**Hand-over note: back from the importer today**

They supply a large household-goods manufacturer with its cheapest floor-care line, and the price is talked down every January. They need a small disc-shaped robot vacuum sweeper for people in small flats who won't pay for a clever one. It wanders over a hard floor, sweeps with side brushes, sucks up the dust and trails a mop pad.

- 200,000 a year at 7.50 dollars ex works. Expect them to ask for 3% off each year.
- Complete with brushes it goes into a carton 290 mm square inside. It runs under furniture 75 mm off the floor and weighs under 750 g.
- One switch and nothing to set up. It gets away from walls and chair legs unaided and travels at 0.15 m/s or more.
- The brushes reach at least 20 mm past the body. Crumbs up to 3 mm go in. It holds at least 0.12 litre of dust. The owner empties it and takes the brushes off to clear hair, without tools.
- The rating plate is settled: 3.7 V, 3.2 W, 75 minutes a charge.
- They buy the cell: an 18650 of 1.2 Ah, flat or button top, up to 18.6 mm across and 64.7 to 67.5 mm long.
- It charges within four hours from a 5 V, 0.5 A phone charger. The plug is micro-USB B, with overmoulds up to 10.6 x 8.5 mm.
- People lean on it as they get up from the floor: 100 N over the driven wheels must break nothing.
- Household safety is to IEC 60335-1, including a motor that jams with nobody in the room.

We mould plastics and assemble by hand. We have no two-material press and no ultrasonic welder, and every extra minute on the line comes out of our margin.

## Design

The price rules here, so I look first for what can be left out. The energy is fixed too: the cell holds 1.2 Ah x 3.7 V = 4.4 Wh, and 75 minutes at 3.2 W takes 4.0 Wh, or 90% of it.

**Leaving a wall without sensors**

The usual robot has two driven wheels, each with a motor and gearbox, plus a bumper, switches and a processor. At 7.50 dollars that loses. I put both driven wheels on one short axle in a turret under the front, turned by a vertical shaft through a bevel pair. Turret and axle are then the two outputs of a differential. While the wheels can roll, tyre grip and collar friction hold the heading. When they are blocked, the same torque swivels the turret until the robot can leave.

The wheels must swivel inside their well. With tyres of radius 8 and a track this short, their outer corners pass 16.2 mm from the turret axis, in a well of 17.5. Two free wheels, 25 mm across, carry the rear.

A 130 size brushed motor gives 1.3 mN m at 7,000 rpm. A worm on a 26 tooth wheel, then 16 teeth on 32, make 52:1, so the turret shaft turns at 135 rpm. Spur gears alone, at 4:1 a stage, would need three stages instead of two, and the worm also turns the drive from a lying motor to an upright shaft. At an assumed 40% efficiency the train gives 1.3 x 52 x 0.4 = 27 mN m. I allow each brush 3.5, which leaves 20.

The bevel pair, 21 teeth on 12, runs the axle at 236 rpm, which is 0.2 m/s on an 8 mm tyre. The push is 20 / 1.75 / 8 mm = 1.4 N, against an expected drag of 0.4 N. I estimate that a blocked tyre slips when the shaft carries about 16 mN m. That is under the 20 available, but not by much, so it goes on the test list.

**Brushes that may be caught**

Two brushes turn in opposite senses and sweep inward in front of the slot. Their centres lie 100 mm from the middle of the body and the tufts reach 51, so they pass the 125 mm rim by 26. Motors of their own would add two motors and their leads. A gear train would have to bridge 63 mm and would not yield to hair. Round rubber belts bridge it and slip. I place the right-hand gear so that both belt spans are 63.2 mm: one belt type and one pulley moulding then serve both sides.

A strand pulls with about 0.8 N, so a belt can never pass more than 2 x 0.8 x 6 mm = 9.6 mN m. I expect 5.5 once the rubber has relaxed, which still covers the 3.5. The hubs click onto slit hexagons and pull off by hand.

**Dust, air and a pad that must not lift the robot**

A roller brush would need another drive and would collect hair, so there is only a slot. Inside it is 3.5 mm deep at its ends and 6.8 in the middle, and its lip is 6 mm off the floor. Behind it a silicone scraper, with a lip 0.5 thick, holds crumbs back.

The slot leads into a chimney inside the dust box, which drops the dust behind it. In front of the filter the box is about 47 x 132 mm inside, less the front corners and the chimney. At 30 mm up to the chimney's lip that is 0.16 litre.

The fan sits behind the filter, in clean air. It needs 11,000 rpm where the brushes need 135, so it gets a second motor. The 50 mm impeller's rim runs at 29 m/s.

Pressing the pad down would take weight off the tyres. I hang it on two hook patches whose seats slope by 2.5 degrees. The held front clears the floor by 1 mm or more, and the limp rear reaches about 1 mm past the floor and trails. I expect a wiping drag of 0.1 to 0.3 N.

**A hand on the lid**

The 100 N enters at the tyres, 50 N each. The tread's high band is centred 5 mm outside the middle of the journal, so the 2 mm axle carries 250 N mm, or about 320 MPa. It is therefore bolt steel, hardened and tempered. The wheel journals press on the carrier with 50 / (4 x 1.4) = 9 MPa. The axle lies at the joint of carrier and turret cover, so the load goes up into the carrier and the cover's catches see none of it. The carrier's collar lifts the gearbox base, which two screws hold down with 50 N each through ears 3.2 thick. I estimate 20 MPa in those ears.

**Making 200,000 of them**

At this volume every moulded piece gets a steel mould. Chassis and top shell are ABS with 2 mm walls. A third millimetre over sole, top and sides would add about 150 g to a 650 g robot and break the mass limit. Walls carry 1 degree of draft, ribs and bores mostly half a degree.

Gears are acetal against PA6. The exception is the pair that drives the right brush, acetal on acetal, which I accept at 3.5 / 8 = 0.4 N on the tooth. With no two-material press, the TPE tyres are moulded alone and stretched by 5% onto a ridged rim. With no welder, the turret snaps shut and the gearbox and fan are screwed. The turret shaft is headed from wire. Pad, patches, felt and foam are die-cut, and the scraper is cut from an extruded silicone strip.

The main bought parts are the motors, belts, rear wheel pins, tufts, cell, switch, connectors and screws. One size of tapping screw, 2.3 x 8, does 23 jobs.

The board sits at the rear rim beside switch and charging port. The port is 12.5 x 9.5 for the largest overmould. The board cuts both motors off within about two seconds of a stall, and they stay off until the switch has been off for three seconds. Leads run to the cell, its temperature sensor and the two motors, and none crosses a moving joint.

**Building and opening it**

The turret is closed while it hangs in the gearbox base, because its shaft gear must be pressed on with the turret open. The drive unit then goes onto the chassis, followed by spindles, pulleys, belts and gearbox cover, then board and fan, then the top shell with six screws from below. Cell, dust box, lid, pad and brushes come last. The owner lifts the lid and takes out the box by hand. The cell lies behind one screw.

**Check against the note**

The model that follows still lacks the board's micro-USB socket and chips, and the drop sensors that I ask for below. They must be in it before it is released for moulds.

- Carton: met. The body with its button is about 251 mm, and the brushes with tufts pressed flat span 259, inside 290.
- Height: met, 65 mm under 75.
- Mass: about 650 g by estimate; to be weighed.
- One switch, nothing to set up: met, as the rear button is the only control.
- Speed: 0.2 m/s at 3.7 V; to be tested on a nearly empty cell.
- Leaving walls and chair legs: to be tested, as the torque margin is thin.
- Brush reach: met, 26 mm for the 20 asked.
- Crumbs: 3 mm fits everywhere in the slot; suction is to be tested.
- Dust: met, 0.16 litre against 0.12.
- Emptying and brush removal without tools: met, as lid, box cover and brushes all click. Their catches hold about 35, 12 and 25 N by estimate, which is to be tested.
- 3.2 W and 75 minutes: to be tested, with 10% of the cell in hand.
- Plug: the port clears 10.6 x 8.5 by 1.9 and 1.0 mm; the socket must still be placed behind it.
- Cell: met for both tops and both limits of length: 74 - 2 x 0.46 - 1.7 = 71.4 leaves the spring 3.9 to 6.7 mm, and it must close to less. The thickest isn't shown yet. A cell of 18.6 mm with the pull ribbon round it measures 18.6 + 2 x 0.1 = 18.8, which a bay of 18.7 would not take. The bay is therefore 19.0 wide and deep, which leaves 0.2, but the thermistor stands 0.2 into it and leaves only 0.1 over a cell on the ribbon's tail. It must be seated 0.2 deeper, and that fit is to be tested.
- Charging: 1.2 / 0.5 = 2.4 hours plus the tapering end; to be tested.
- 100 N: axle and journals hold by calculation, at 320 MPa against a yield of 640 if the axle is tempered to class 8.8, and 9 against about 65 for acetal; the tyres, wheels, turret carrier, gearbox base, chassis with its screw bosses, lid and top shell are to be tested.
- IEC 60335-1: to be tested, with each motor jammed, and again with the cut-off failed, as the 2 A fuse would pass a stalled fan's 1.9 A.
- Price: not costed. The 7.50 dollars and the 3% off each year need a priced parts list and the minutes of hand assembly before release. One drive motor, no processor or bumper, shared pulleys and belts, and one tapping screw serve it.

The price also buys weaknesses. One need is missed: nothing stops the robot at a stair, where it could fall on someone below. It must get drop sensors under its rim that work the board's motor cut-off at once, as the two seconds allowed for a stall would carry it 0.4 m; their number and the stopping distance are to be worked out, and they add to the price. The pad only wipes lightly. The impeller runs on the motor's plain sleeve bearings, whose life at 11,000 rpm is to be tested.

design.py (build123d, millimetres) builds the pieces and their assembly, and ends with product, the parts list, where each made piece names the folder of its shop programs. Part 1 of 2:

FILE: design.py
"""Disc robot vacuum sweeper: bump-and-go turret drive, two side brushes, suction fan and mop pad.

The pieces are drawn in the working attitude: the origin is the middle of the sole, the front is -x,
the right side is +y and the lid is at +z."""
from math import acos, atan2, cos, degrees, dist, hypot, pi, radians, sin, sqrt, tan

from build123d import *


# Mouldings
WALL, THIN, RIB = 2.0, 1.6, 1.2
DRAFT, FINE, SHUT_OFF = 1.0, 0.5, 3.0  # degrees: on walls; on ribs, bosses and bores; where the mould's halves meet
SCREW_D, SCREW_L, PILOT_D, CLEAR_D, BOSS_D = 2.3, 8, 1.8, 2.7, 4.8
PIN_D, RUN_D = 2.0, 2.2  # steel pins and shafts; a bore that runs on one
KNURLED_D = 1.97  # a bore pressed on a knurl, whose rolled crests are 2.18 across and bite by 0.2; they are drawn flush
VENT_D = 1.2  # the hole in the floor of a blind bore, which its shaft is pressed against
PLAY = 0.2  # a side, between mouldings that are put together by hand

# Body
BODY_R, EDGE_R = 125, 15
SEAM, TOP, SHOULDER_R, SHOULDER_DROP = 36, 58, 12, 2.5
LAP, REVEAL = 2, 0.2
RIM_SCREW_R, RIM_HOLE_D, RIM_SEAT, RIM_JOINT = 115, 5.3, 39.2, 41
LID_R, DECK = 90, TOP - WALL
CATCH_Y, CATCH_W, CATCH_T, CATCH_Z, CATCH_BARB = 80, 10, 1.3, 46, 0.6
CATCH_BACK = 55  # degrees from the pull: the lid's two barbs hold about 35 N
BARB_Z = CATCH_Z - 0.05 - CATCH_BARB / tan(radians(CATCH_BACK))
FINGER_GAP, FINGER_UNDER, FINGER_DEPTH, FINGER_W = 17, 8, 5, 28  # the notch before and under the lid's edge
VENTS, VENT_MIDDLE, VENT_STEP, VENT_R, VENT_Z = 9, 12, 2.5, 120.5, 39.5

# Turret
TURRET_X, TURRET_TURN = -77, -45
WELL_R, BEAD_R, BEAD_H, WELL_TOP, MOUNT_Y = 17.5, 19, 2, 13, 21.5
CARRIER_R, BAND, WHEEL_NOTCH, AXLE_Z, COVER_T = 15.6, 8.4, 9.6, 1, 5.6
CHAMBER, CHAMBER_END, CHAMBER_TOP = 7, 4.5, 9.6  # the closed room of the bevel gears, about the turret axis
LEDGE_Z, COLLAR_Z, NECK_D, NECK_TOP, THRUST_GAP = 2.6, 12, 7, 17, 0.05
PEGS, PEG_D = [(-6.5, 6.1), (6.5, -6.1)], 2.2
HOOK_X, HOOK_T, HOOK_W, WINDOW_L, WINDOW_W = 10.3, 0.9, 4.6, 3, 6.2
TYRE_R, RIM_R, TYRE_Y0, TYRE_Y1, HUB_Y1 = 8, 6.5, 9.1, 14, 15.4
RIM_Y0, TYRE_STRETCH = TYRE_Y0 - 0.1, 0.3  # the tyre is moulded 5% under its rim, and grows to R8.2 on it
HUB_Y0, WHEEL_JOURNAL_D, AXLE_L = CHAMBER - THRUST_GAP, 4, 28
SHAFT_D, SHAFT_L, SHAFT_Z, SHAFT_STEP = 3.5, 30, 3.2, CHAMBER_TOP - THRUST_GAP

# Gearing, about the turret axis
MODULE, PRESSURE, THINNING = 0.5, 20, 0.06
ADDENDUM = 1.1  # modules: the spur teeth still overlap when the play of their bores parts them by 0.35
WORM_D, WORM_L, WORM_HUB = 5, 8, 3.5
WORM_WHEEL_TEETH, PINION_TEETH, GEAR_TEETH = 26, 16, 32
BEVEL_MODULE, BEVEL_TEETH, AXLE_TEETH, TOE = 0.6, 21, 12, 0.72  # the bevel teeth are 2 wide
BEVEL_BACK, PINION_BACK, PINION_NOSE = 5.5, 6.6, 2.8  # from the apex of their cones
GEAR_Z, GEAR_W, SPLIT, BOX_FLOOR, BOX_ROOF, BOX_WALL, EAR_TOP = 17.3, 3, 24, 15.4, 32, 1.5, 16.2
GEAR_PIN_L, GEAR_PIN_Z = 20, 13.9
PULLEY_Z, PULLEY_R, PULLEY_H, BELT_R, BELT_D, HEX_AF, HEX_L = 27, 7, 4.4, 6, 1.5, 4.5, 3.2
GROOVE_ANGLE, GROOVE_R = 40, 4.7  # the belt wedges between the flanks, clear of the root
GEARBOX = [(-30.6, -26, 3), (-5.2, -26, 3), (-5.2, -11.5, 3), (8, -11.5, 5), (20.6, 2, 5), (20.6, 20.6, 5),
           (6, 20.6, 3), (3, 15.5, 3), (-9.2, 15.5, 3), (-9.2, 29.7, 0.8), (-30.6, 29.7, 0.8)]
GEARBOX_LUGS = [(-34.8, -14, 0), (-34.8, 22, 0), (-5, 26.5, 180), (17.4, -7.6, 137)]  # x, y, way to the wall
GEARBOX_EARS = [[(-8.5, 16, 0), (4.5, 16, 0), (7.5, 21.5, 0), (3.5, 25, 2), (-8.5, 25, 0)],  # each fills a corner between the walls
                [(-4.5, -25.5, 0), (3.5, -25.5, 3), (8.5, -12, 0), (-4.5, -12, 0)]]

# 130 size motors, with the can of the FK-130
MOTOR_D, MOTOR_FLAT, MOTOR_L, MOTOR_BOSS_D, MOTOR_BOSS_H, MOTOR_SHAFT = 20.4, 15.4, 25, 6.15, 1.5, 11
MOTOR_HOLE_X, MOTOR_TAB_X, MOTOR_TAB_H, MOTOR_FACE_Y = 6.2, 6.5, 2.6, 4.5

# Side brushes
BRUSH_X, BRUSH_Y, RECESS_R, RECESS_FLOOR_R, RECESS_H = -66.5, 74.5, 22, 19.5, 8
HUB_R, CROWN_R, DISH_R, CROWN_H, HUB_STEP, HUB_FLANGE, HUB_TOP = 15.25, 12.75, 9, 2, 2.2, 4.4, 6.8
TUFTS, TUFT_D, TUFT_L, TUFT_TILT, TUFT_ROOT = 6, 2.4, 47.5, 24, (7.5, 0, 3)
BRUSH_TURN = {1: -17, -1: -23}
JOURNAL_D, SPINDLE_COLLAR_D, BRUSH_AF, SPINDLE_END = 5.9, 9, 5, 1.6
SLIT_W, SLIT_TOP, CLICK_W, CLICK_TOP, CLICK_BARB = 1.2, 16, 2.2, 5.6, 0.35

# Suction mouth, scraper and mop
MOUTH_BACK, MOUTH_END, MOUTH_BOW, MOUTH_Y, MOUTH_WALL, MOUTH_LIP = -40.8, -46.4, -49.7, 29, 1, 1
FLOOR = AXLE_Z - TYRE_R  # the plane that the four wheels stand on
SCRAPER_X, SCRAPER_L, SCRAPER_T, SCRAPER_SEAT = -36, 70, 1.5, 3
LIP_T, LIP_DRAG = 0.5, 0.8  # the thin lip reaches past the floor, which bends it back with 0.1 N
PAD_X, PAD_L, PAD_W, PAD_T, SEAM_W, SEAM_T, STITCH = 8, 77, 154, 4, 4, 0.3, 2.2
PATCH_X, PATCH_Y, PATCH_L, PATCH_W, PATCH_T, PATCH_SINK = -15.5, 62.5, 30, 25, 2, 0.3
# The patches' seats slope. Where it is held, the pad is 1 to 2.3 clear of the floor and takes no weight off the tyres; the limp 47 behind
# point 1 past the floor, which bends them back, so that they wipe with 0.1 N (0.3 N damp). With 1.5 N on the pad the turret would only swivel.
PATCH_SLOPE = 2.5

# Rear wheels
REAR_X, REAR_Y, REAR_Z, REAR_R, REAR_W, REAR_HUB = 59.5, 68.5, 5.5, 12.5, 8, 10.2
POCKET_L, POCKET_W, POCKET_R, NOTCH_W = 27, 11, 1.5, 2.2
REAR_PIN_L = 20  # its notches are 0.3 longer, for the clips
CHEEK_Y0, CHEEK_Y1, CHEEK_T, CHEEK_ROOT, THROAT, THROAT_Z = 7.9, 9.6, 0.9, 1.1, 1.6, 4.8

# Battery: the bay takes an 18650 cell with a flat or a button top, 18.6 across at most and 64.7 to 67.5 long
BAY_Y, HATCH_L, HATCH_W, TAB_W, TAB_X, TAB_T = 93.5, 75, 21.4, 10.6, 41.5, 3.6
BAY_X, BAY_L, BAY_W, BAY_H, CURB, CELL_Z, CELL_L, CELL_D = 1, 74, 19.2, 20.6, 3.4, 11.1, 65, 18.4
CONTACT_T, CONTACT_W, CONTACT_H, CONTACT_TAB, CONTACT_TOP = 0.46, 11, 9.6, 3, 15
DIMPLE_D, DIMPLE_H, SHOULDER = 2, 1.7, 1.5  # the dimple stands 0.55 past the shoulders that hold its plate
RIBBON_X, RIBBON_W, RIBBON_T = 18, 10, 0.1
TONGUE_W, TONGUE_NOTCH_H, TAB_BOSS_D = 8, CURB + 2.8, 7.6
SPRING_D, SPRING_WIRE, SPRING_FREE = 7, 0.6, 10.2
SPRING_L = BAY_L - 2 * CONTACT_T - DIMPLE_H - CELL_L

# Dust box and filter
BIN_FRONT, BIN_BACK, BIN_Y, BIN_Z0, BIN_Z1 = -52, 16, 68, 4.5, DECK - THIN
BIN = [(BIN_FRONT, -BIN_Y, 24), (BIN_BACK, -BIN_Y, 6), (BIN_BACK, BIN_Y, 6), (BIN_FRONT, BIN_Y, 24)]
STEP_X, STEP_Z, CHIMNEY_TOP, FILTER_X, FILTER_T, CLOTH_T = -3, 13.8, 36, -1, 2, 1
FILTER_Z, FILTER_MIDDLE, WEDGE_H = STEP_Z + THIN, 18, 0.2
CLOTH_SQUEEZE, FRONT_GUIDE_Y, REAR_GUIDE_Y = 0.2, 62, 64  # the guides pinch the felt's edges: that seals them, and holds the filter with about 5 N
LATCH_W, LATCH_H, LATCH_Z, LATCH_BARB = 14, 2.2, BIN_Z1 - 1.8, 0.6  # windows in the box's long walls, which spring over the cover's barbs
PORT_X, PORT_L, PORT_W, SEAL_W, SEAL_T = 7.5, 7, 54, 3, 3  # open-cell polyurethane foam of 5 kPa: squeezed by 27%, it pushes with 2 N

# Fan, about its own axis
FAN_X, PLENUM_TOP, FAN_ROOF, FAN_MOTOR_Z, EYE_R = 54, 10, 22, 25.6, 13
IMPELLER_R, IMPELLER_Z0, IMPELLER_Z1, VANES = 25, 12.4, 20, 9
SCROLL_LOW, SCROLL_R0, SCROLL_R1, DUCT_Y, DUCT_END, HOOD_X, HOOD_TOP = -30.5, 29, 33.5, 13, (63.5, 58.5), 40, 49
DUCT_Y1 = SCROLL_LOW + 2 * SCROLL_R1
PLENUM = [(-53, -31, 3), (-34, -31, 6), (18, -17, 10), (18, 17, 10), (-34, 31, 6), (-53, 31, 3)]
FAN_FEET = [(-23, -30.5, 55), (24, -27, 133), (22, 42.5, 270)]  # x, y, way to the wall
FAN_LUGS = [(0, -33.7, 90), (-15.5, 36.3, 295), (34, 39.7, 270)]

# Board at the rear rim, in the body's coordinates
BOARD = [(89, -51, 2), (107, -51, 2), (119, -29, 2), (119, 7, 2), (89, 7, 2)]
BOARD_Z, BOARD_T, BOARD_HOLES = 14, 1.6, [(96, 2), (108, -36)]
BOARD_TOP = BOARD_Z + BOARD_T
USB_Y, LAMP_Y, LAMP_X, LAMP_Z = -19.5, -9, 115.4, BOARD_TOP + 2.2
USB_PORT_W, USB_PORT_H = 12.5, 9.5  # for the largest overmould of a micro-USB B plug, 10.6 x 8.5
SWITCH_X, SWITCH_L, SWITCH_W, SWITCH_TRAVEL, BUTTON_D = 109, 12, 8.5, 2, 11
BUTTON_STEM, BUTTON_FLANGE_D, BUTTON_L = SWITCH_TRAVEL + 0.3, 13, 7.4
SWITCH_Z = BOARD_TOP + SWITCH_W / 2
SOCKET_X, CELL_SOCKET_Y, MOTOR_SOCKET_Y = 94, -9, (-20, -28.5)
CELL_PLUG, MOTOR_PLUG = (2.5, 12.4, 5.75, 7, 9.8), (2, 5.9, 4.5, 6, 8)  # JST XH and PH: pitch, the socket's length, width and height, height with the plug
WIRE_D, CLIP_Z = 1.3, 11
CLIPS = [(-80, 46, 35), (-24, 77, 0), (14, 77, 0)]  # x, y, way of the wires

UP, DOWN = (0, 0, 1), (0, 0, -1)
STANDING = (Align.CENTER, Align.CENTER, Align.MIN)
CUT = Mode.SUBTRACT


def polar(r, angle, about=(0, 0)):
    return about[0] + r * cos(radians(angle)), about[1] + r * sin(radians(angle))


def bearing(a, b):
    return degrees(atan2(b[1] - a[1], b[0] - a[0]))


def lean(height, angle=DRAFT):
    return height * tan(radians(angle))


# The pinion drives the shaft gear and the left pulley gear; the shaft gear drives the right one, which so turns the other way.
PINION_AT = polar(MODULE * (PINION_TEETH + GEAR_TEETH) / 2, 205)
LEFT_AT = polar(MODULE * (PINION_TEETH + GEAR_TEETH) / 2, 252, PINION_AT)
BRUSH_AT = {side: (BRUSH_X - TURRET_X, side * BRUSH_Y) for side in (1, -1)}
BELT_SPAN, BRUSH_REACH, GEAR_SPAN = dist(LEFT_AT, BRUSH_AT[-1]), hypot(*BRUSH_AT[1]), MODULE * GEAR_TEETH
RIGHT_AT = polar(GEAR_SPAN, bearing((0, 0), BRUSH_AT[1]) - degrees(acos((GEAR_SPAN**2 + BRUSH_REACH**2 - BELT_SPAN**2) / (2 * GEAR_SPAN * BRUSH_REACH))))
IDLER_AT = {1: RIGHT_AT, -1: LEFT_AT}
WORM_X = PINION_AT[0] - (MODULE * WORM_WHEEL_TEETH + WORM_D) / 2
WORM_AT = MOTOR_FACE_Y - PINION_AT[1]  # from the motor's face to the worm's middle
RIM_ANGLES = range(30, 360, 60)


# Sketches and features that many pieces share

def profile(points, plane=Plane.XZ):
    """A closed outline through (u, v) or (u, v, corner radius)."""
    with BuildSketch() as sketch:
        Polygon(*[p[:2] for p in points], align=None)
        for p in points:
            if len(p) > 2 and p[2] > 0:
                fillet(sketch.vertices().sort_by_distance((*p[:2], 0))[0], p[2])
    return plane * sketch.sketch


def plan(corners, z=0, grow=0):
    """A level outline through counter-clockwise (x, y, radius) corners, moved outward by grow."""
    points = []
    for a, b, c in zip(corners[-1:] + corners[:-1], corners, corners[1:] + corners[:1]):
        come, go = radians(bearing(a, b)), radians(bearing(b, c))
        out = grow / (1 + cos(go - come))
        radius = b[2] and max(b[2] + (grow if sin(go - come) > 0 else -grow), 0.3)
        points.append((b[0] + out * (sin(come) + sin(go)), b[1] - out * (cos(come) + cos(go)), radius))
    return profile(points, Plane.XY.offset(z))


def rect(x, y, length, width, r=0):
    return [(x + i * length / 2, y + j * width / 2, r) for i, j in ((-1, -1), (1, -1), (1, 1), (-1, 1))]


def prism(corners, z0, z1, draft=DRAFT, grow=0, mode=Mode.ADD):
    """The outline at z0, carried to z1 and narrowing by the draft on the way."""
    return loft([plan(corners, z0, grow), plan(corners, z1, grow - lean(abs(z1 - z0), draft))], ruled=True, mode=mode)


def post(d, z0, z1, draft=FINE, mode=Mode.ADD):
    """A round boss or cored hole of diameter d at z0, narrowing toward z1."""
    radii = [d / 2, d / 2 - lean(abs(z1 - z0), draft)][::1 if z1 > z0 else -1]
    with Locations((0, 0, min(z0, z1))):
        if draft:
            return Cone(*radii, abs(z1 - z0), align=STANDING, mode=mode)
        return Cylinder(d / 2, abs(z1 - z0), align=STANDING, mode=mode)


def spin(points, at=(0, 0), mode=Mode.ADD):
    """An (r, z) profile revolved about the upright axis through at."""
    return revolve(Pos(*at) * profile(points), Axis((*at, 0), UP), mode=mode)


def blind_bore(mouth, floor, end):
    """A bore for a knurled shaft, which is pressed in until it meets the floor."""
    r = KNURLED_D / 2
    spin([(0, mouth), (r + 0.3, mouth), (r, mouth + 0.3), (r, floor), (VENT_D / 2, floor), (VENT_D / 2, end), (0, end)], mode=CUT)


def placed(corners, x, y, angle):
    return [(*polar(hypot(u, v), angle + bearing((0, 0), (u, v)), (x, y)), r) for u, v, r in corners]


def lug(x, y, angle, reach, width=BOSS_D + 0.4):
    """An ear round a screw at x, y that runs toward its wall."""
    half = width / 2
    return placed([(-half, -half, half - 0.3), (reach, -half, 0), (reach, half, 0), (-half, half, half - 0.3)], x, y, angle)


def hexagon(across, z):
    return Pos(0, 0, z) * profile([polar(across / sqrt(3), a) for a in range(0, 360, 60)], Plane.XY)


def chassis_profile(inset, top=SEAM):
    r = BODY_R - inset
    return [(0, inset), (r - lean(SEAM - inset), inset, EDGE_R - inset), (r + lean(top - SEAM), top), (0, top)]


def shell_profile(inset, bottom=SEAM + REVEAL):
    r, z = BODY_R - inset, TOP - SHOULDER_DROP - inset
    return [(0, bottom), (r + lean(SEAM - bottom), bottom), (r - lean(z - SEAM), z, SHOULDER_R - inset), (LID_R + 3, TOP - inset), (0, TOP - inset)]


def mouth_plan(z, grow=0):
    with BuildSketch(Plane.XY.offset(z)) as sketch:
        with BuildLine():
            y, back, end = MOUTH_Y + grow, MOUTH_BACK + grow, MOUTH_END - grow
            Polyline((end, -y), (back, -y), (back, y), (end, y))
            ThreePointArc((end, y), (MOUTH_BOW - grow, 0), (end, -y))
        make_face()
        fillet(sketch.vertices(), 1.5 + grow)
    return sketch.sketch


def hatch_plan(z, grow=0):
    x, y, tab = HATCH_L / 2, HATCH_W / 2, TAB_W / 2
    end = TAB_X + tab
    return plan([(-x, -y, 0.8), (x, -y, 0.8), (x, -tab, 0.6), (end, -tab, tab - 0.2), (end, tab, tab - 0.2), (x, tab, 0.6), (x, y, 0.8), (-x, y, 0.8)], z, grow)


def scroll_plan(z, grow=0):
    """The fan's room: two arcs that open clockwise into the duct."""
    r0, r1, low, side = SCROLL_R0 + grow, SCROLL_R1 + grow, SCROLL_LOW - grow, DUCT_Y - grow
    middle = SCROLL_LOW + SCROLL_R0
    tongue, top = (sqrt(r0**2 - (side - middle)**2), side), DUCT_Y1 + grow
    with BuildSketch(Plane.XY.offset(z)) as sketch:
        with BuildLine():
            ThreePointArc(tongue, (r0, middle), (0, low))
            ThreePointArc((0, low), (-r1, low + r1), (0, top))
            Polyline((0, top), (DUCT_END[1] + grow, top), (DUCT_END[0] + grow, side), tongue)
        make_face()
        fillet(sketch.vertices().sort_by_distance((*tongue, 0))[0], 0.8)
    return sketch.sketch


def motor_plan(grow=0):
    with BuildSketch() as sketch:
        Circle(MOTOR_D / 2 + grow)
        Rectangle(2 * MOTOR_D, MOTOR_FLAT + 2 * grow, mode=Mode.INTERSECT)
    return sketch.sketch


def half_tooth(teeth, r, module=MODULE):
    """Half the angle of an involute tooth at radius r."""
    pitch_r = module * teeth / 2
    involute = lambda a: tan(a) - a
    reached = acos(min(pitch_r * cos(radians(PRESSURE)) / r, 1))
    return degrees((pi * module / 2 - THINNING) / (2 * pitch_r) + involute(radians(PRESSURE)) - involute(reached))


def gear_plan(teeth, z, addendum=ADDENDUM, turn=0):
    """Spur teeth, one of them on +x; turn moves their clockwise flanks."""
    radii = [MODULE * (teeth / 2 + k) for k in (-addendum - 0.25, 0, addendum)]
    flank = lambda n, side: [polar(r, n * 360 / teeth + side * half_tooth(teeth, r) + turn * (side < 0)) for r in radii]
    with BuildLine() as tooth:
        ThreePointArc(*flank(0, -1))
        Line(flank(0, -1)[2], flank(0, 1)[2])
        ThreePointArc(*flank(0, 1))
        Line(flank(0, 1)[0], flank(1, -1)[0])
    with BuildSketch(Plane.XY.offset(z)) as sketch:
        make_face([edge.rotate(Axis.Z, n * 360 / teeth) for n in range(teeth) for edge in tooth.edges()])
    return sketch.sketch


def bevel_gap(teeth, mate):
    """One tooth gap of a bevel gear on +x, with the apex at the origin."""
    heel = Vector(BEVEL_MODULE * teeth / 2, 0, BEVEL_MODULE * mate / 2)
    virtual = teeth * heel.length / heel.Z
    pitch_r = BEVEL_MODULE * virtual / 2
    radii = [pitch_r + BEVEL_MODULE * k for k in (-1.25, 0, 1.25)]
    flank = [polar(r, 180 / virtual - half_tooth(virtual, r, BEVEL_MODULE), (-pitch_r, 0)) for r in radii]
    with BuildPart() as gap:
        for size in (TOE - 0.09, 1.25):
            with BuildSketch(Plane(heel * size, x_dir=(heel.Z, 0, -heel.X), z_dir=heel)):
                with BuildLine():
                    left, right = ([(u * size, side * v * size) for u, v in flank] for side in (1, -1))
                    ThreePointArc(*left)
                    Line(left[2], right[2])
                    ThreePointArc(*right)
                    Line(right[0], left[0])
                make_face()
        loft(ruled=True)
    return gap.part


def bevel_tip(teeth, mate, size=1):
    """(r, z) on the tip cone: at the heel, or nearer to the apex."""
    cone = atan2(teeth, mate)
    return size * BEVEL_MODULE * (teeth / 2 + cos(cone)), size * BEVEL_MODULE * (mate / 2 - sin(cone))


def arch(corners, z1, radius, along, draft=FINE):
    """A pocket or its housing: a drafted block from the sole up, with two top edges rounded."""
    with BuildPart() as block:
        prism(corners, 0, z1, draft)
        fillet(block.edges().group_by(Axis.Z)[-1].filter_by(along), radius)
    return block.part


# Body

def rear_ports():
    """Openings in the rear wall for the button, the lamp and the charging plug"""
    wall = Plane.YZ.offset(BODY_R - 6.5)
    with BuildPart() as ports:
        with BuildSketch(wall):
            with Locations((0, SWITCH_Z)):
                Circle(BUTTON_D / 2 + 0.3)
            with Locations((LAMP_Y, LAMP_Z)):
                Circle(1.7)
            with Locations((USB_Y, BOARD_TOP + 1.3)):
                RectangleRounded(USB_PORT_W, USB_PORT_H, 1.5)
        extrude(amount=22)
    return ports.part


BRUSHES = [(BRUSH_X, side * BRUSH_Y) for side in (1, -1)]
RIM_SCREWS = [polar(RIM_SCREW_R, angle) for angle in RIM_ANGLES]
BUSH_TOP = PULLEY_Z - 0.2
TONGUE_NOTCH = rect(-HATCH_L / 2 + 1.3, 0, 3.4, TONGUE_W + 0.6)
REAR_WHEELS = [(REAR_X, side * REAR_Y) for side in (1, -1)]
SPRUE_X = 15


def rim_towers():
    """Screw towers and brush cups, which run into the rounded edge."""
    with BuildPart() as towers:
        with Locations(*RIM_SCREWS):
            post(RIM_HOLE_D + 3, 0, RIM_JOINT + 1)
        for angle in RIM_ANGLES:
            prism(placed(rect(RIM_SCREW_R + 6.5, 0, 7, 1.5), 0, 0, angle), 0, SEAM - 3, FINE)
        for at in BRUSHES:
            spin([(0, 0), (RECESS_R + WALL, 0), (RECESS_FLOOR_R + 1.4, RECESS_H + WALL, 2), (0, RECESS_H + WALL)], at)
        spin(chassis_profile(WALL / 2, TOP), mode=Mode.INTERSECT)
    return towers.part


def brush_bush():
    with BuildPart() as bush:
        post(JOURNAL_D + 3.6, RECESS_H + 1, BUSH_TOP)
        for angle in range(45, 360, 90):
            loft([plan(placed(rect(8, 0, 8, RIB + 0.1), 0, 0, angle), RECESS_H + 1), plan(placed(rect(4.6, 0, 1.8, 1), 0, 0, angle), BUSH_TOP - 6)], ruled=True)
    return bush.part


def turret_well():
    """The well with its bead, and the two bosses of the gearbox."""
    with BuildPart() as well:
        spin([(WELL_R, 0), (WELL_R + 0.05, -BEAD_H, 0.6), (BEAD_R - 0.05, -BEAD_H, 0.7), (BEAD_R, 0)])
        post(2 * BEAD_R, 0, WELL_TOP, DRAFT)
        for side in (1, -1):
            prism(lug(0, side * MOUNT_Y, -90 * side, 3.8), 1, WELL_TOP, FINE)
    return well.part


def wheel_housing():
    return arch(rect(0, 0, POCKET_L + 2 * THIN, POCKET_W + 2 * THIN), REAR_Z + POCKET_L / 2 + THIN, REAR_R + THIN - 0.5, Axis.Y)


def pin_notch(reach):
    """The way of a rear wheel's pin through the sole; its round end in the pocket's walls bears the weight."""
    with BuildPart() as notch:
        with BuildSketch(Plane.XZ):
            with BuildLine():
                Polyline((-PIN_D / 2, REAR_Z), (-NOTCH_W / 2, CHEEK_ROOT), (-NOTCH_W / 2, 0), (NOTCH_W / 2, 0), (NOTCH_W / 2, CHEEK_ROOT), (PIN_D / 2, REAR_Z))
                CenterArc((0, REAR_Z), PIN_D / 2, 0, 180)
            make_face()
        extrude(amount=reach, both=True)
    return notch.part


def wheel_pocket():
    """The wheel's room, the notches of its pin, and the thinned sole that the clips stand on."""
    top, wall, end = REAR_Z + POCKET_L / 2, POCKET_W / 2 + THIN, REAR_PIN_L / 2 + 0.15
    with BuildPart() as pocket:
        add(arch(rect(0, 0, POCKET_L, POCKET_W + 1), top, REAR_R - 0.5, Axis.Y))
        prism(rect(0, 0, POCKET_L, POCKET_W, POCKET_R), 0, top, FINE, mode=Mode.INTERSECT)
        add(pin_notch(end))
        for side in (1, -1):
            prism(rect(0, side * (wall + end) / 2, 6.4, end - wall), CHEEK_ROOT, WALL, 0)
    return pocket.part


def pin_clips():
    """At each end of the pin two free cheeks spring apart by 0.2, at 2% of strain, and a rib stops it"""
    root, throat, top = NOTCH_W / 2, THROAT / 2, REAR_Z - 0.2
    cheek = [(root, CHEEK_ROOT), (root + CHEEK_T, CHEEK_ROOT), (root + CHEEK_T - 0.15, top), (root - 0.05, top), (throat, THROAT_Z + 0.1), (throat, THROAT_Z - 0.1)]
    with BuildPart() as clips:
        for side in (1, -1):
            for hand in (1, -1):
                section = profile([(hand * x, z) for x, z in cheek], Plane.XZ.offset(side * (CHEEK_Y0 + CHEEK_Y1) / 2))
                extrude(section, (CHEEK_Y1 - CHEEK_Y0) / 2, both=True)
            prism(rect(0, side * (REAR_PIN_L / 2 + 1.65), RIB, 3), WALL, REAR_Z + 1, FINE)
    return clips.part


def patch_seat(grow, rise):
    """The sloping seat of a hook patch, or the swelling that keeps the sole thick behind it."""
    front, rear = PATCH_X - PATCH_L / 2 - grow, PATCH_X + PATCH_L / 2 + grow
    roof = [(x, PATCH_SINK + rise + lean(PATCH_X + PATCH_L / 2 - x, PATCH_SLOPE)) for x in (rear, front)]
    with BuildPart() as seat:
        extrude(profile([(front, 0), (rear, 0), *roof]), PATCH_W / 2 + grow, both=True)
    return seat.part


def bay_housing():
    with BuildPart() as housing:
        extrude(hatch_plan(1, THIN + 0.2), CURB - 1, dir=UP)
        prism(lug(TAB_X, 0, 180, 5, TAB_BOSS_D + 2 * THIN + 0.4), 1, TAB_T + THIN)
        add(arch(rect(BAY_X, 0, BAY_L + 2 * THIN, BAY_W + 2 * THIN), BAY_H + THIN, 7 + THIN, Axis.X))
        prism(lug(TAB_X, 0, 180, 5), TAB_T, TAB_T + SCREW_L + 1, FINE)
    return housing.part


def bay_room():
    """The hatch's rebate, the cell's room and the slots of the contacts."""
    with BuildPart() as room:
        extrude(hatch_plan(0, 0.2), THIN, dir=UP)
        add(arch(rect(BAY_X, 0, BAY_L - 2 * SHOULDER, BAY_W), BAY_H, 7, Axis.X))
        prism(rect(BAY_X, 0, BAY_L - 0.8, SPRING_D + 0.8), 0, CELL_Z + CONTACT_H / 2, FINE)
        for end in (1, -1):
            x = BAY_X + end * (BAY_L / 2 - 0.3)
            prism(rect(x, 0, 0.6, CONTACT_W - 0.08), 0, CELL_Z + CONTACT_H / 2, 0)
            prism(rect(x - end * 0.6, 0, 1.8, CONTACT_TAB + 0.6), 0, BAY_H + THIN, 0)
        prism(TONGUE_NOTCH, 0, TONGUE_NOTCH_H, 0)  # notch of the hatch's tongue
        prism(lug(TAB_X, 0, 180, 5.5, TAB_BOSS_D + 0.4), THIN, TAB_T)
        with Locations((TAB_X, 0)):
            post(PILOT_D + 0.06, TAB_T, TAB_T + SCREW_L - 0.4)
        post(3.1, BAY_H - 1, BAY_H + THIN, 0)  # seat of the thermistor
    return room.part


def floor_fittings():
    """Air chamber under the fan, bosses of fan and board, rests of the dust box, wire clips"""
    plenum = [(FAN_X + x, y, r) for x, y, r in PLENUM]
    with BuildPart() as fittings:
        prism(plenum, WALL, PLENUM_TOP, FINE, RIB + 0.1)
        prism(plenum, WALL, PLENUM_TOP, -FINE, mode=CUT)
        for spots, top in (([(FAN_X + x, y) for x, y, _ in FAN_FEET], PLENUM_TOP), (BOARD_HOLES, BOARD_Z)):
            with Locations(*spots):
                post(BOSS_D + 0.2, WALL, top)
                post(PILOT_D + 0.06, top, WALL, mode=CUT)
        prism(rect(107, -14, 6, 1.3), WALL, BOARD_Z, FINE)
        prism(rect(SCRAPER_X, 0, SCRAPER_T + 2 * RIB, SCRAPER_L + 2 * RIB, 1), WALL, BIN_Z0)
        for side in (1, -1):
            prism(rect(-20, side * 46, 26, RIB), WALL, BIN_Z0)
            with Locations((0, side * PATCH_Y)):
                add(patch_seat(WALL, THIN + 0.3))
        for x, y, way in CLIPS:
            prism(placed(rect(0, 0, 1.4, 5), x, y, way), WALL, CLIP_Z + 4, FINE)
            prism(placed(rect(0, 0, 3, WIRE_D + 0.2), x, y, way), CLIP_Z + 4, CLIP_Z - 1, FINE, mode=CUT)
    return fittings.part


def sole_hollows():
    """All that is sunk into the sole."""
    with BuildPart() as hollows:
        with Locations(*RIM_SCREWS):
            post(RIM_HOLE_D, 0, RIM_SEAT)
            post(CLEAR_D, RIM_SEAT, RIM_JOINT, 0)
            post(BOSS_D + 0.3, RIM_JOINT, RIM_JOINT + 1, 0)
        for at in BRUSHES:
            spin([(0, -RECESS_H), (2 * RECESS_R - RECESS_FLOOR_R, -RECESS_H), (RECESS_FLOOR_R, RECESS_H, 0.8), (JOURNAL_D / 2 + 0.1, RECESS_H),
                  (JOURNAL_D / 2 + 0.1 - lean(BUSH_TOP - RECESS_H, FINE), BUSH_TOP), (0, BUSH_TOP)], at)
        with Locations((TURRET_X, 0)):
            post(2 * WELL_R, 0, WELL_TOP)
            with Locations((0, MOUNT_Y), (0, -MOUNT_Y)):
                post(PILOT_D + 0.1, 0, WELL_TOP)
        extrude(mouth_plan(0, 0.25), WALL / 2, dir=UP)
        loft([mouth_plan(WALL / 2, 0.25), mouth_plan(WALL, 0.9)], ruled=True)  # leads the dust box in
        prism(rect(SCRAPER_X, 0, 0.8 * SCRAPER_T, SCRAPER_L), 0, SCRAPER_SEAT, 0)
        with Locations((0, PATCH_Y), (0, -PATCH_Y)):
            add(patch_seat(0.3, 0))
        with Locations(*REAR_WHEELS):
            add(wheel_pocket())
        with Locations((0, BAY_Y)):
            add(bay_room())
    return hollows.part


def make_chassis():
    inner = BODY_R - WALL
    with BuildPart() as chassis:
        spin(chassis_profile(0))
        spin(chassis_profile(WALL, SEAM + 1), mode=CUT)
        spin([(inner, SEAM), (inner + 0.92, SEAM), (inner + 0.92, SEAM + LAP), (inner, SEAM + LAP)])  # lap under the shell
        with Locations((SPRUE_X, 0)):
            post(5, 0, -BEAD_H, 0)  # stub of the sprue, under the pad
        add(rear_ports(), mode=CUT)
        with Locations((TURRET_X, 0)):
            add(turret_well())
        with Locations(*REAR_WHEELS):
            add(wheel_housing())
        with Locations((0, BAY_Y)):
            add(bay_housing())
        add(floor_fittings())
        add(rim_towers())
        with Locations(*BRUSHES):
            add(brush_bush())
        add(sole_hollows(), mode=CUT)
        with Locations(*REAR_WHEELS):
            add(pin_clips())
    return chassis.part


def vent_slots():
    with BuildPart() as slots:
        for n in range(VENTS):
            prism(placed(rect(VENT_R + 5, 0, 10, 1.8), 0, 0, VENT_MIDDLE + (n - VENTS // 2) * VENT_STEP), VENT_Z, TOP + 1, -SHUT_OFF)
    return slots.part


def catch_slot(side):
    return rect(0, side * (CATCH_Y - 1.5), 2 + CATCH_W, 3.5)


def make_top_shell():
    notch = rect(-LID_R - (FINGER_GAP - FINGER_UNDER) / 2, 0, FINGER_GAP + FINGER_UNDER, FINGER_W, 8)
    with BuildPart() as shell:
        spin(shell_profile(0))
        spin(shell_profile(WALL, SEAM), mode=CUT)
        with BuildPart(mode=Mode.PRIVATE) as bosses:
            for angle in RIM_ANGLES:
                with Locations(polar(RIM_SCREW_R, angle)):
                    post(BOSS_D, RIM_JOINT, TOP, -FINE)
                prism(placed(rect(RIM_SCREW_R + 5.5, 0, 8, 1), 0, 0, angle), RIM_JOINT + 2, TOP, -FINE)
            spin(shell_profile(WALL / 2), mode=Mode.INTERSECT)
        add(bosses.part)
        with Locations(*RIM_SCREWS):
            post(PILOT_D + 0.08, RIM_JOINT, TOP - 4.2, mode=CUT)
        post(2 * (BODY_R - 0.92), SEAM, SEAM + LAP + 0.4, 0, CUT)  # rebate over the chassis's lap

        # Seat of the lid, finger notch, well of the dust box and sleeves of the catches
        post(2 * (LID_R + 0.3 + WALL), DECK - WALL, TOP - 1, 0)
        prism(notch, DECK + 0.3, DECK - FINGER_DEPTH - WALL, grow=WALL)
        prism(BIN, DECK, STEP_Z, grow=0.7 + 1.4)
        for side in (1, -1):
            prism(catch_slot(side), DECK, CATCH_Z, grow=1.4)
            prism(catch_slot(side), CATCH_Z, DECK, -FINE, mode=CUT)
        post(2 * (LID_R + 0.3), DECK, TOP, 0, CUT)
        prism(notch, TOP, DECK - FINGER_DEPTH, mode=CUT)
        prism(BIN, DECK, STEP_Z, grow=0.7, mode=CUT)
        add(vent_slots(), mode=CUT)
    return shell.part


def make_lid():
    y, tip, foot = CATCH_Y, CATCH_Y + 0.25 + CATCH_BARB, BARB_Z - 2.7
    with BuildPart() as lid:
        spin([(0, DECK), (LID_R, DECK), (LID_R, TOP, 0.8), (0, TOP)])
        for side in (1, -1):
            arm = [(y - CATCH_T - 0.15, DECK), (y - CATCH_T + 0.1, foot), (y - 0.2, foot), (tip, BARB_Z - 0.3), (tip, BARB_Z),
                   (y + 0.1, CATCH_Z + 0.05), (y + 0.1, DECK)]
            extrude(profile([(side * u, z) for u, z in arm], Plane.YZ), CATCH_W / 2, both=True)
    return lid.part


def make_button():
    """Its flange lies behind the wall. It stands out by 1.7, and by 0.7 when latched: in a finger's reach, but short of its travel for furniture"""
    r, step, back = BUTTON_D / 2, BUTTON_STEM + 0.9, BUTTON_L - THIN
    with BuildPart() as button:
        spin([(0, 0), (3, 0), (3.05, back), (r - 1.3, back), (r - 1.25, BUTTON_STEM), (BUTTON_FLANGE_D / 2, BUTTON_STEM),
              (BUTTON_FLANGE_D / 2, step), (r, step), (r - 0.05, BUTTON_L, 0.8), (0, BUTTON_L)])
        prism(rect(0, 0, 2.95, 2.95), 0, 3, 0, mode=CUT)
        post(2.4, 3, back, mode=CUT)
    return button.part


def make_battery_hatch():
    front = -HATCH_L / 2
    with BuildPart() as hatch:
        extrude(hatch_plan(0), THIN, dir=UP)
        tongue = [(front, 1), (front + 1.4, 1), (front + 1.3, CURB + 1.4), (front - 2.5, CURB + 1.4), (front - 2.5, CURB + 0.4),
                  (front - 1.5, CURB + 0.1), (front, CURB + 0.1)]
        extrude(profile(tongue), TONGUE_W / 2, both=True)
        with Locations((TAB_X, 0)):
            post(TAB_BOSS_D, THIN, TAB_T, DRAFT)
            post(BOSS_D, 0, TAB_T - THIN, 0, CUT)
            post(CLEAR_D, 0, TAB_T, 0, CUT)
    return hatch.part


def make_rear_wheel():
    side = [(RUN_D / 2, REAR_HUB / 2), (2.6, REAR_HUB / 2), (2.8, 1.3, 0.5), (REAR_R - 2.2, 1.3, 0.5), (REAR_R - 2, REAR_W / 2), (REAR_R - 0.15, REAR_W / 2, 1)]
    with BuildPart() as wheel:
        spin([*side, (REAR_R, 0), *[(p[0], -p[1], *p[2:]) for p in side[::-1]]])
    return wheel.part


# Dust path

def bin_outline(z):
    """How far the drafted wall of the dust box stands out at height z."""
    return -lean(BIN_Z1 - z)


def latch_wall(side):
    """The inside of the box's rear (1) or front (-1) wall at the top of its window."""
    return (BIN_BACK if side > 0 else BIN_FRONT) + side * (bin_outline(LATCH_Z) - THIN)


def latch_window(side, length):
    with BuildPart() as window:
        prism(rect(latch_wall(side) + side * (length / 2 - 0.3), 0, length, LATCH_W), LATCH_Z - LATCH_H, LATCH_Z, 0)
    return window.part


LATCH_CREST = LATCH_Z - 0.05 - LATCH_BARB / tan(radians(CATCH_BACK))


def make_dust_box():
    step, floor = rect(STEP_X + 20, 0, 40, 3 * BIN_Y), BIN_Z0 + THIN
    chimney = rect((BIN_FRONT - 2 + MOUTH_BACK) / 2, 0, MOUTH_BACK - BIN_FRONT + 2, 2 * MOUTH_Y, 2)
    guides = [(FILTER_X - FILTER_T / 2 - CLOTH_T + CLOTH_SQUEEZE - 0.75, FRONT_GUIDE_Y), (FILTER_X + FILTER_T / 2 + WEDGE_H + 0.75, REAR_GUIDE_Y)]
    with BuildPart() as box:
        prism(BIN, BIN_Z1, BIN_Z0)
        prism(step, BIN_Z0, STEP_Z, mode=CUT)
        with BuildPart(mode=Mode.PRIVATE) as room:
            prism(BIN, BIN_Z1, floor, grow=-THIN)
            prism(step, BIN_Z0, STEP_Z + THIN, grow=THIN, mode=CUT)
            # The chimney drops the dust behind it; its front is the box's own wall
            with BuildPart(mode=Mode.PRIVATE) as flue:
                prism(chimney, BIN_Z0, CHIMNEY_TOP, FINE, 1)
                prism(chimney, BIN_Z0, CHIMNEY_TOP, -FINE, -0.6, CUT)
            add(flue.part, mode=CUT)
            for side in (1, -1):
                for x, y in guides:
                    prism(rect(x, side * (y + 3), 1.5, 6), FILTER_Z, BIN_Z1 - 4, FINE, mode=CUT)
        add(room.part, mode=CUT)
        prism(BIN, BIN_Z1, BIN_Z1 - 0.6, 45, 0.5 - THIN, CUT)  # leads the cover in
        for side in (1, -1):
            add(latch_window(side, 2 * THIN), mode=CUT)
        loft([mouth_plan(-MOUTH_LIP, -0.05), mouth_plan(BIN_Z0)], ruled=True)
        loft([mouth_plan(-MOUTH_LIP, -MOUTH_WALL - 0.05), mouth_plan(floor, -MOUTH_WALL + 0.05)], ruled=True, mode=CUT)
        prism(rect(PORT_X, 0, PORT_L, PORT_W, 2), STEP_Z, STEP_Z + THIN, 0, mode=CUT)
    return box.part


def make_dust_box_cover():
    tongue, foot = LATCH_Z - LATCH_H - 1, -PLAY - 0.2
    barb = [(foot, LATCH_CREST - 2), (LATCH_BARB, LATCH_CREST - 0.3), (LATCH_BARB, LATCH_CREST), (foot, LATCH_CREST + lean(LATCH_BARB - foot, 90 - CATCH_BACK))]
    with BuildPart() as cover:
        prism(BIN, BIN_Z1, DECK, 0)
        prism(BIN, BIN_Z1, tongue, grow=-THIN - PLAY)
        prism(BIN, tongue, BIN_Z1, grow=-THIN - PLAY - RIB, mode=CUT)
        for side in (1, -1):
            prism(rect(0, side * (BIN_Y + LATCH_W / 2 + 3), 4 * BIN_Y, 2 * BIN_Y), tongue, BIN_Z1 - 3, mode=CUT)  # leaves two tongues, which close the windows
            extrude(profile([(latch_wall(side) + side * u, z) for u, z in barb]), LATCH_W / 2 - 0.5, both=True)
            grip = rect(-22, side * 17, 16, 24, 6)  # finger wells
            prism(grip, BIN_Z1, DECK - 12 - THIN, 2, THIN)
            prism(grip, DECK, DECK - 12, 2, mode=CUT)
    return cover.part


def make_filter_frame():
    """It leans along the front guides, and two wedges bear on the rear ones. Turned round, its keys land on the front guides"""
    top, back = BIN_Z1 - FILTER_Z - 0.05, FILTER_T / 2
    notch = top - 3.2
    y0, y1 = (BIN_Y - THIN + bin_outline(FILTER_Z + z) - PLAY for z in (0, notch))
    half = [(y0, 0), (y1, notch), (y1 - RIB - PLAY - 0.1, notch), (y1 - RIB - PLAY - 0.1, top)]
    wedge = [(back, 0), (back + WEDGE_H, 0), (back + WEDGE_H + lean(notch - 1, 2 * FINE), notch - 1), (back, notch - 1)]
    with BuildPart() as frame:
        with BuildSketch(Plane.YZ.offset(-back)):
            Polygon(*half, *[(-y, z) for y, z in half[::-1]], align=None)
            with Locations((0, FILTER_MIDDLE)), GridLocations(29.5, 0, 4, 1):
                RectangleRounded(26.5, 29, 2, mode=CUT)
        extrude(amount=FILTER_T)
        for side in (1, -1):
            extrude(profile(wedge, Plane.XZ.offset(side * (REAR_GUIDE_Y + 0.8))), RIB / 2, both=True)
            prism(rect(back + THIN / 2, side * (FRONT_GUIDE_Y + 0.9), THIN, RIB), 0, 8, 0)
    return frame.part


def sheet(corners, thickness, *holes):
    with BuildPart() as blank:
        extrude(plan(corners), thickness, dir=UP)
        for hole in holes:
            extrude(plan(hole), thickness, dir=UP, mode=CUT)
    return blank.part


FILTER_CLOTH = rect(0, 0, 35, 131, 1)
SEAL, SEAL_HOLE = rect(0, 0, PORT_L + 2 * SEAL_W, PORT_W + 2 * SEAL_W, 4), rect(0, 0, PORT_L, PORT_W, 2)
SCRAPER_HALF = [(LIP_T / 2, FLOOR - LIP_DRAG), (LIP_T / 2, -1.8), (SCRAPER_T / 2, -0.8), (SCRAPER_T / 2, SCRAPER_SEAT - 0.4), (SCRAPER_T / 2 - 0.25, SCRAPER_SEAT)]
SCRAPER = SCRAPER_HALF + [(-x, z) for x, z in SCRAPER_HALF[::-1]]
PAD, PATCH = rect(0, 0, PAD_L, PAD_W, 2), rect(0, 0, PATCH_L, PATCH_W, 0.5)


def make_filter_cloth():
    return sheet(FILTER_CLOTH, CLOTH_T)


def make_fan_seal():
    return sheet(SEAL, SEAL_T, SEAL_HOLE)


def make_scraper():
    with BuildPart() as scraper:
        extrude(profile(SCRAPER), SCRAPER_L / 2 - 0.1, both=True)
    return scraper.part


def make_mop_pad():
    return sheet(PAD, PAD_T)


def make_hook_patch():
    return sheet(PATCH, PATCH_T)


def make_pad_seam():
    """The overlock thread round the pad's edge."""
    with BuildPart() as seam:
        prism(PAD, -SEAM_T, PAD_T + SEAM_T, 0, SEAM_T)
        prism(PAD, 0, PAD_T, 0, mode=CUT)
        prism(PAD, 0, PAD_T + SEAM_T, 0, -SEAM_W, CUT)
        with BuildSketch(Plane.XY.offset(-SEAM_T)):
            Rectangle(PAD_L - 2 * SEAM_W, PAD_W - 2 * SEAM_W)
            with GridLocations(STITCH, 0, int((PAD_L - 2 * SEAM_W) / STITCH), 1):
                Rectangle(STITCH / 3, PAD_W - 1.2)
            with GridLocations(0, STITCH, 1, int((PAD_W - 2 * SEAM_W) / STITCH)):
                Rectangle(PAD_L - 1.2, STITCH / 3)
        extrude(amount=SEAM_T, mode=CUT)
    return seam.part


# Fan

def make_volute():
    floor = PLENUM_TOP + THIN
    with BuildPart() as volute:
        loft([scroll_plan(PLENUM_TOP, THIN + 0.1), scroll_plan(FAN_ROOF, THIN - 0.1)], ruled=True)
        prism(PLENUM, PLENUM_TOP, floor, 0, 2)
        for x, y, way in FAN_FEET:
            prism(lug(x, y, way, 6, 6), PLENUM_TOP, floor, 0)
        for x, y, way in FAN_LUGS:
            prism(lug(x, y, way, 2.8), PLENUM_TOP, FAN_ROOF, FINE)
        loft([scroll_plan(floor, -0.1), scroll_plan(FAN_ROOF, 0.1)], ruled=True, mode=CUT)
        post(2 * EYE_R, PLENUM_TOP, floor, -20, CUT)
        prism(rect(PORT_X - FAN_X, 0, PORT_L, PORT_W, 2), PLENUM_TOP, floor, 0, mode=CUT)
        with Locations(*[p[:2] for p in FAN_FEET]):
            post(CLEAR_D, PLENUM_TOP, floor, 0, CUT)
        with Locations(*[p[:2] for p in FAN_LUGS]):
            post(PILOT_D + 0.06, FAN_ROOF, floor, mode=CUT)
    return volute.part


def hood(grow, top, reach):
    """The riser that takes the air from the duct up to the shell's vents."""
    with BuildPart() as riser:
        sections = []
        for z, back in ((FAN_ROOF, HOOD_X), (top, HOOD_X + 10)):
            side, out = grow - lean(z - FAN_ROOF), reach - lean(z - FAN_ROOF, SHUT_OFF)
            skew = side * (DUCT_END[0] - DUCT_END[1]) / (DUCT_Y1 - DUCT_Y)  # the open end follows the rim
            sections.append(plan([(back - grow, DUCT_Y - side, 3 + grow), (DUCT_END[0] + out + skew, DUCT_Y - side, 0),
                                  (DUCT_END[1] + out - skew, DUCT_Y1 + side, 0), (back - grow, DUCT_Y1 + side, 3 + grow)], z))
        loft(sections, ruled=True)
    return riser.part


def make_fan_cover():
    top, seat = FAN_ROOF + THIN, FAN_MOTOR_Z - WALL
    with BuildPart() as cover:
        extrude(scroll_plan(FAN_ROOF, THIN - 0.1), THIN, dir=UP)
        for x, y, way in FAN_LUGS:
            prism(lug(x, y, way, 2.8), FAN_ROOF, top, 0)
        add(hood(THIN - 0.1, HOOD_TOP, THIN + 0.4))
        add(hood(0, HOOD_TOP - THIN, THIN + 2), mode=CUT)
        # Raised seat and collar of the motor
        spin([(0, FAN_ROOF), (14.5, FAN_ROOF), (14.5, top), (12.5, FAN_MOTOR_Z), (0, FAN_MOTOR_Z)])
        spin([(0, FAN_ROOF), (13, FAN_ROOF), (11, seat), (0, seat)], mode=CUT)
        for grow, step, mode in ((1.6, -0.1, Mode.ADD), (0.15, 0.1, CUT)):
            loft([Pos(0, 0, FAN_MOTOR_Z) * motor_plan(grow), Pos(0, 0, FAN_MOTOR_Z + 6) * motor_plan(grow + step)], ruled=True, mode=mode)
        post(MOTOR_BOSS_D + 0.2, seat, FAN_MOTOR_Z, 0, CUT)
        with Locations((MOTOR_HOLE_X, 0), (-MOTOR_HOLE_X, 0)):
            post(2.4, seat, FAN_MOTOR_Z, 0, CUT)
        with Locations(*[p[:2] for p in FAN_LUGS]):
            post(CLEAR_D, FAN_ROOF, top, 0, CUT)
    return cover.part


def vane_plan(z, thickness):
    """A vane that is swept back for a clockwise turn."""
    with BuildSketch(Plane.XY.offset(z)) as sketch:
        with BuildLine():
            spine = ThreePointArc(polar(11, 0), polar(18, 26), polar(IMPELLER_R - 0.9, 42), mode=Mode.PRIVATE)
        SlotArc(spine, thickness)
    return sketch.sketch


def make_impeller():
    back, floor = IMPELLER_Z1 + RIB, FAN_MOTOR_Z - MOTOR_SHAFT  # the motor's shaft is pressed in to the floor of the bore
    with BuildPart() as vane:
        loft([vane_plan(IMPELLER_Z0, 0.95), vane_plan(IMPELLER_Z1, RIB)], ruled=True)
    with BuildPart() as impeller:
        spin([(0, floor - RIB), (2.4, floor - RIB, 1), (2.7, IMPELLER_Z1, 1.5), (IMPELLER_R, IMPELLER_Z1), (IMPELLER_R, back), (0, back)])
        with PolarLocations(0, VANES):
            add(vane.part)
        spin([(0, floor), (KNURLED_D / 2, floor), (KNURLED_D / 2, back - 0.4), (1.3, back), (0, back)], mode=CUT)
    return impeller.part


# Gearbox, about the turret axis

TERMINAL_NOTCH = rect(WORM_X, MOTOR_FACE_Y + MOTOR_L + 1, 18, 4)
BELT_NOTCHES = [rect(RIGHT_AT[0], RIGHT_AT[1] + 13, 2 * BELT_R + 4, 18), rect(LEFT_AT[0] + 4, LEFT_AT[1] - 8, 2 * BELT_R + 6, 11)]


def motor_place():
    """The drive motor lies crosswise with its shaft toward the left."""
    return Plane((WORM_X, MOTOR_FACE_Y, SPLIT), x_dir=(1, 0, 0), z_dir=(0, -1, 0)).location


def motor_room():
    with BuildPart() as room:
        extrude(motor_plan(0.1), -MOTOR_L)
        post(MOTOR_BOSS_D + 0.1, -MOTOR_L - 4, 3, 0)
    return motor_place() * room.part


def motor_ribs(z0, z1, cradle):
    """The wall in front of the motor, and two ribs that cradle its can."""
    width = MOTOR_D + 2.6
    prism(rect(WORM_X, MOTOR_FACE_Y - 0.8, width, RIB), z1, z0, -FINE)
    for y in (MOTOR_FACE_Y + 5, MOTOR_FACE_Y + MOTOR_L - 6):
        prism(rect(WORM_X, y, width - 0.8, RIB), z0, cradle, FINE)

def make_gearbox_base():
    seat = GEAR_Z - 0.2
    with BuildPart() as base:
        prism(GEARBOX, WELL_TOP, SPLIT, grow=BOX_WALL + lean(SPLIT - WELL_TOP))
        post(2 * BEAD_R, WELL_TOP, BOX_FLOOR, 0)
        for ear in GEARBOX_EARS:
            prism(ear, WELL_TOP, EAR_TOP)
        for x, y, way in GEARBOX_LUGS:
            prism(lug(x, y, way, 3.6), WELL_TOP, SPLIT, grow=lean(SPLIT - WELL_TOP))
        prism(GEARBOX, SPLIT, BOX_FLOOR, mode=CUT)
        motor_ribs(BOX_FLOOR - 1, SPLIT, SPLIT - 4)
        prism(TERMINAL_NOTCH, SPLIT - 1.5, SPLIT, 0, mode=CUT)
        add(motor_room(), mode=CUT)

        # Spigot for the well, bush of the turret's neck, and bosses of the gear pins
        spigot = WELL_R - 0.25
        spin([(spigot - RIB, WELL_TOP), (spigot - RIB, COLLAR_Z - 0.3), (spigot - 0.3, COLLAR_Z - 0.3), (spigot, COLLAR_Z), (spigot, WELL_TOP)])
        post(NECK_D + 3.2, COLLAR_Z + 0.05, BOX_FLOOR, 0)
        post(NECK_D + 3.2, BOX_FLOOR, seat, DRAFT)
        bush = NECK_D / 2 + 0.1
        spin([(0, COLLAR_Z), (bush + 0.35, COLLAR_Z), (bush, COLLAR_Z + 0.35), (bush - 0.05, seat), (0, seat)], mode=CUT)
        with Locations(PINION_AT, LEFT_AT, RIGHT_AT):
            post(BOSS_D, BOX_FLOOR, seat, 0)
            post(KNURLED_D, GEAR_PIN_Z, seat, 0, CUT)
        with Locations((0, MOUNT_Y), (0, -MOUNT_Y)):
            post(CLEAR_D, WELL_TOP, EAR_TOP, 0, CUT)
        with Locations(*[p[:2] for p in GEARBOX_LUGS]):
            post(PILOT_D + 0.06, SPLIT, BOX_FLOOR, mode=CUT)
    return base.part


def belt_ways():
    with BuildPart() as ways:
        for notch in BELT_NOTCHES:
            prism(notch, SPLIT, BOX_ROOF - 0.8, SHUT_OFF)
    return ways.part


def make_gearbox_cover():
    top, shafts = BOX_ROOF + THIN, [(0, 0), PINION_AT, LEFT_AT, RIGHT_AT]
    with BuildPart() as cover:
        prism(GEARBOX, SPLIT, top, grow=BOX_WALL)
        for x, y, way in GEARBOX_LUGS:
            prism(lug(x, y, way, 3.6), SPLIT, SPLIT + THIN, 0)
        prism(GEARBOX, SPLIT, BOX_ROOF, mode=CUT)
        motor_ribs(BOX_ROOF + 1, SPLIT, SPLIT + 4)
        prism(TERMINAL_NOTCH, SPLIT, BOX_ROOF, SHUT_OFF, mode=CUT)
        add(motor_room(), mode=CUT)
        add(belt_ways(), mode=CUT)
        for at, foot in zip(shafts, (PULLEY_Z, SPLIT + GEAR_W / 2 + 0.2, BOX_ROOF - 0.4, BOX_ROOF - 0.4)):
            with Locations(at):
                post(4.5, foot, BOX_ROOF, -FINE)
                post(4.5, top, top + 1.8, 0)
            spin([(0, foot), (1.4, foot), (RUN_D / 2 + 0.02, foot + 0.3), (RUN_D / 2 + 0.02 - lean(top + 0.3 - foot, FINE), top + 0.6), (0, top + 0.6)], at, CUT)
        with Locations(*[p[:2] for p in GEARBOX_LUGS]):
            post(CLEAR_D, SPLIT, SPLIT + THIN, 0, CUT)
    return cover.part


def bore(d, z0, z1, at=(0, 0)):
    """A bore with a lead-in at both ends."""
    spin([(0, z0), (d / 2 + 0.3, z0), (d / 2, z0 + 0.3), (d / 2, z1 - 0.3), (d / 2 + 0.3, z1), (0, z1)], at, CUT)


def make_worm():
    lead, root, tip = pi * MODULE, WORM_D / 2 - 1.25 * MODULE, WORM_D / 2 + MODULE
    gap = lambda r: lead / 4 + THINNING + (r - WORM_D / 2) * tan(radians(PRESSURE))
    with BuildPart() as groove:
        section = profile([(root, -gap(root)), (tip + 0.1, -gap(tip + 0.1)), (tip + 0.1, gap(tip + 0.1)), (root, gap(root))])
        sweep(section, Edge.make_helix(lead, lead, WORM_D / 2), is_frenet=True)
    with BuildPart() as worm:
        with Locations(Rot(0, 0, 90)):
            Cylinder(tip, WORM_L)
        for turn in range(-3, 3):
            with Locations((0, 0, turn * lead)):
                add(groove.part, mode=CUT)
        post(2 * root + 0.6, -WORM_L / 2 - WORM_HUB, -WORM_L / 2, 0)
        blind_bore(-WORM_L / 2 - WORM_HUB, MOTOR_SHAFT - WORM_AT, WORM_L / 2)
    return worm.part


def make_worm_wheel():
    """The large ring's working flanks slant by the worm's lead angle, 5.7 degrees. The motor turns one way only,
    and the idle flanks are upright, so that the ring draws straight from its mould"""
    under, over = SPLIT - GEAR_W / 2, SPLIT + GEAR_W / 2
    twist = degrees(GEAR_W / WORM_D / (WORM_WHEEL_TEETH / 2))
    with BuildPart() as wheel:
        extrude(gear_plan(PINION_TEETH, GEAR_Z), under - GEAR_Z, dir=UP)
        loft([gear_plan(WORM_WHEEL_TEETH, z, 1, turn) for turn, z in ((-twist / 2, under), (twist / 2, over))], ruled=True)
        bore(RUN_D, GEAR_Z, over)
    return wheel.part


def gear_blank(hub_d, hub_top, draft):
    """A 32 tooth gear with a thin web and its hub."""
    face, rim = GEAR_Z + GEAR_W, MODULE * GEAR_TEETH / 2 - 2.1
    extrude(gear_plan(GEAR_TEETH, GEAR_Z), GEAR_W, dir=UP)
    post(2 * rim, face, GEAR_Z + THIN, 5, CUT)
    post(hub_d, GEAR_Z + THIN, hub_top, draft)


def make_shaft_gear():
    top = GEAR_Z + 6
    with BuildPart() as gear:
        gear_blank(5.2, top, FINE)
        bore(KNURLED_D, GEAR_Z, top)
    return gear.part


def make_pulley_gear():
    top = PULLEY_Z + HEX_L - 0.1
    with BuildPart() as gear:
        gear_blank(6.4, PULLEY_Z, FINE)
        extrude(hexagon(HEX_AF + 0.04, PULLEY_Z), top - PULLEY_Z, dir=UP)
        bore(RUN_D, GEAR_Z, top)
    return gear.part


def make_pulley():
    middle, root = PULLEY_H / 2, GROOVE_R
    low, wide = (BELT_D / 2 / cos(radians(GROOVE_ANGLE / 2)) + lean(r - BELT_R, GROOVE_ANGLE / 2) for r in (root, PULLEY_R))
    with BuildPart() as pulley:
        spin([(0, 0), (PULLEY_R, 0), (PULLEY_R, middle - wide), (root, middle - low), (root, middle + low), (PULLEY_R, middle + wide),
              (PULLEY_R, PULLEY_H), (0, PULLEY_H)])
        extrude(hexagon(HEX_AF, 0), HEX_L, dir=UP, mode=CUT)
        loft([hexagon(HEX_AF + 0.6, 0), hexagon(HEX_AF, 0.3)], ruled=True, mode=CUT)
        post(CLEAR_D, 0, PULLEY_H, 0, CUT)
    return pulley.part


def make_belt():
    with BuildPart() as belt:
        with BuildLine():
            Line((0, -BELT_R), (BELT_SPAN, -BELT_R))
            CenterArc((BELT_SPAN, 0), BELT_R, -90, 180)
            Line((BELT_SPAN, BELT_R), (0, BELT_R))
            CenterArc((0, 0), BELT_R, 90, 180)
        with BuildSketch(Plane.YZ), Locations((-BELT_R, 0)):
            Circle(BELT_D / 2)
        sweep()
    return belt.part


# Turret: the axle lies along y, the bevel pinion at +y. Carrier and cover shut the gears in.

def band_plan(z, inset):
    """A disc with a flared notch for each wheel."""
    half, x = BAND - inset, WHEEL_NOTCH + inset / 2
    with BuildSketch(Plane.XY.offset(z)) as sketch:
        Circle(CARRIER_R - inset)
        with PolarLocations(0, 2):
            Polygon((-x, half), (x, half), (x + 6, half + 8), (-x - 6, half + 8), align=None, mode=CUT)
        fillet(sketch.vertices().filter_by(lambda corner: abs(corner.Y) > 1), 0.5)
    return sketch.sketch


def both_sides(corners):
    """An outline that is given for y > 0, counter-clockwise, and mirrored about x."""
    return corners + [(x, -y, r) for x, y, r in corners[::-1]]


GEAR_ROOM = both_sides([(CHAMBER, 2.6, 1), (CHAMBER_END, CHAMBER, 0.5), (-CHAMBER_END, CHAMBER, 0.5), (-CHAMBER, 2.6, 1)])


def axle_groove():
    with Locations(Location((0, 0, AXLE_Z), (90, 0, 0))):
        Cylinder(WHEEL_JOURNAL_D / 2 + 0.1, AXLE_L, mode=CUT)


def hook_slot(end):
    return rect(end * (HOOK_X + 0.9), 0, 2, HOOK_W + 0.6)
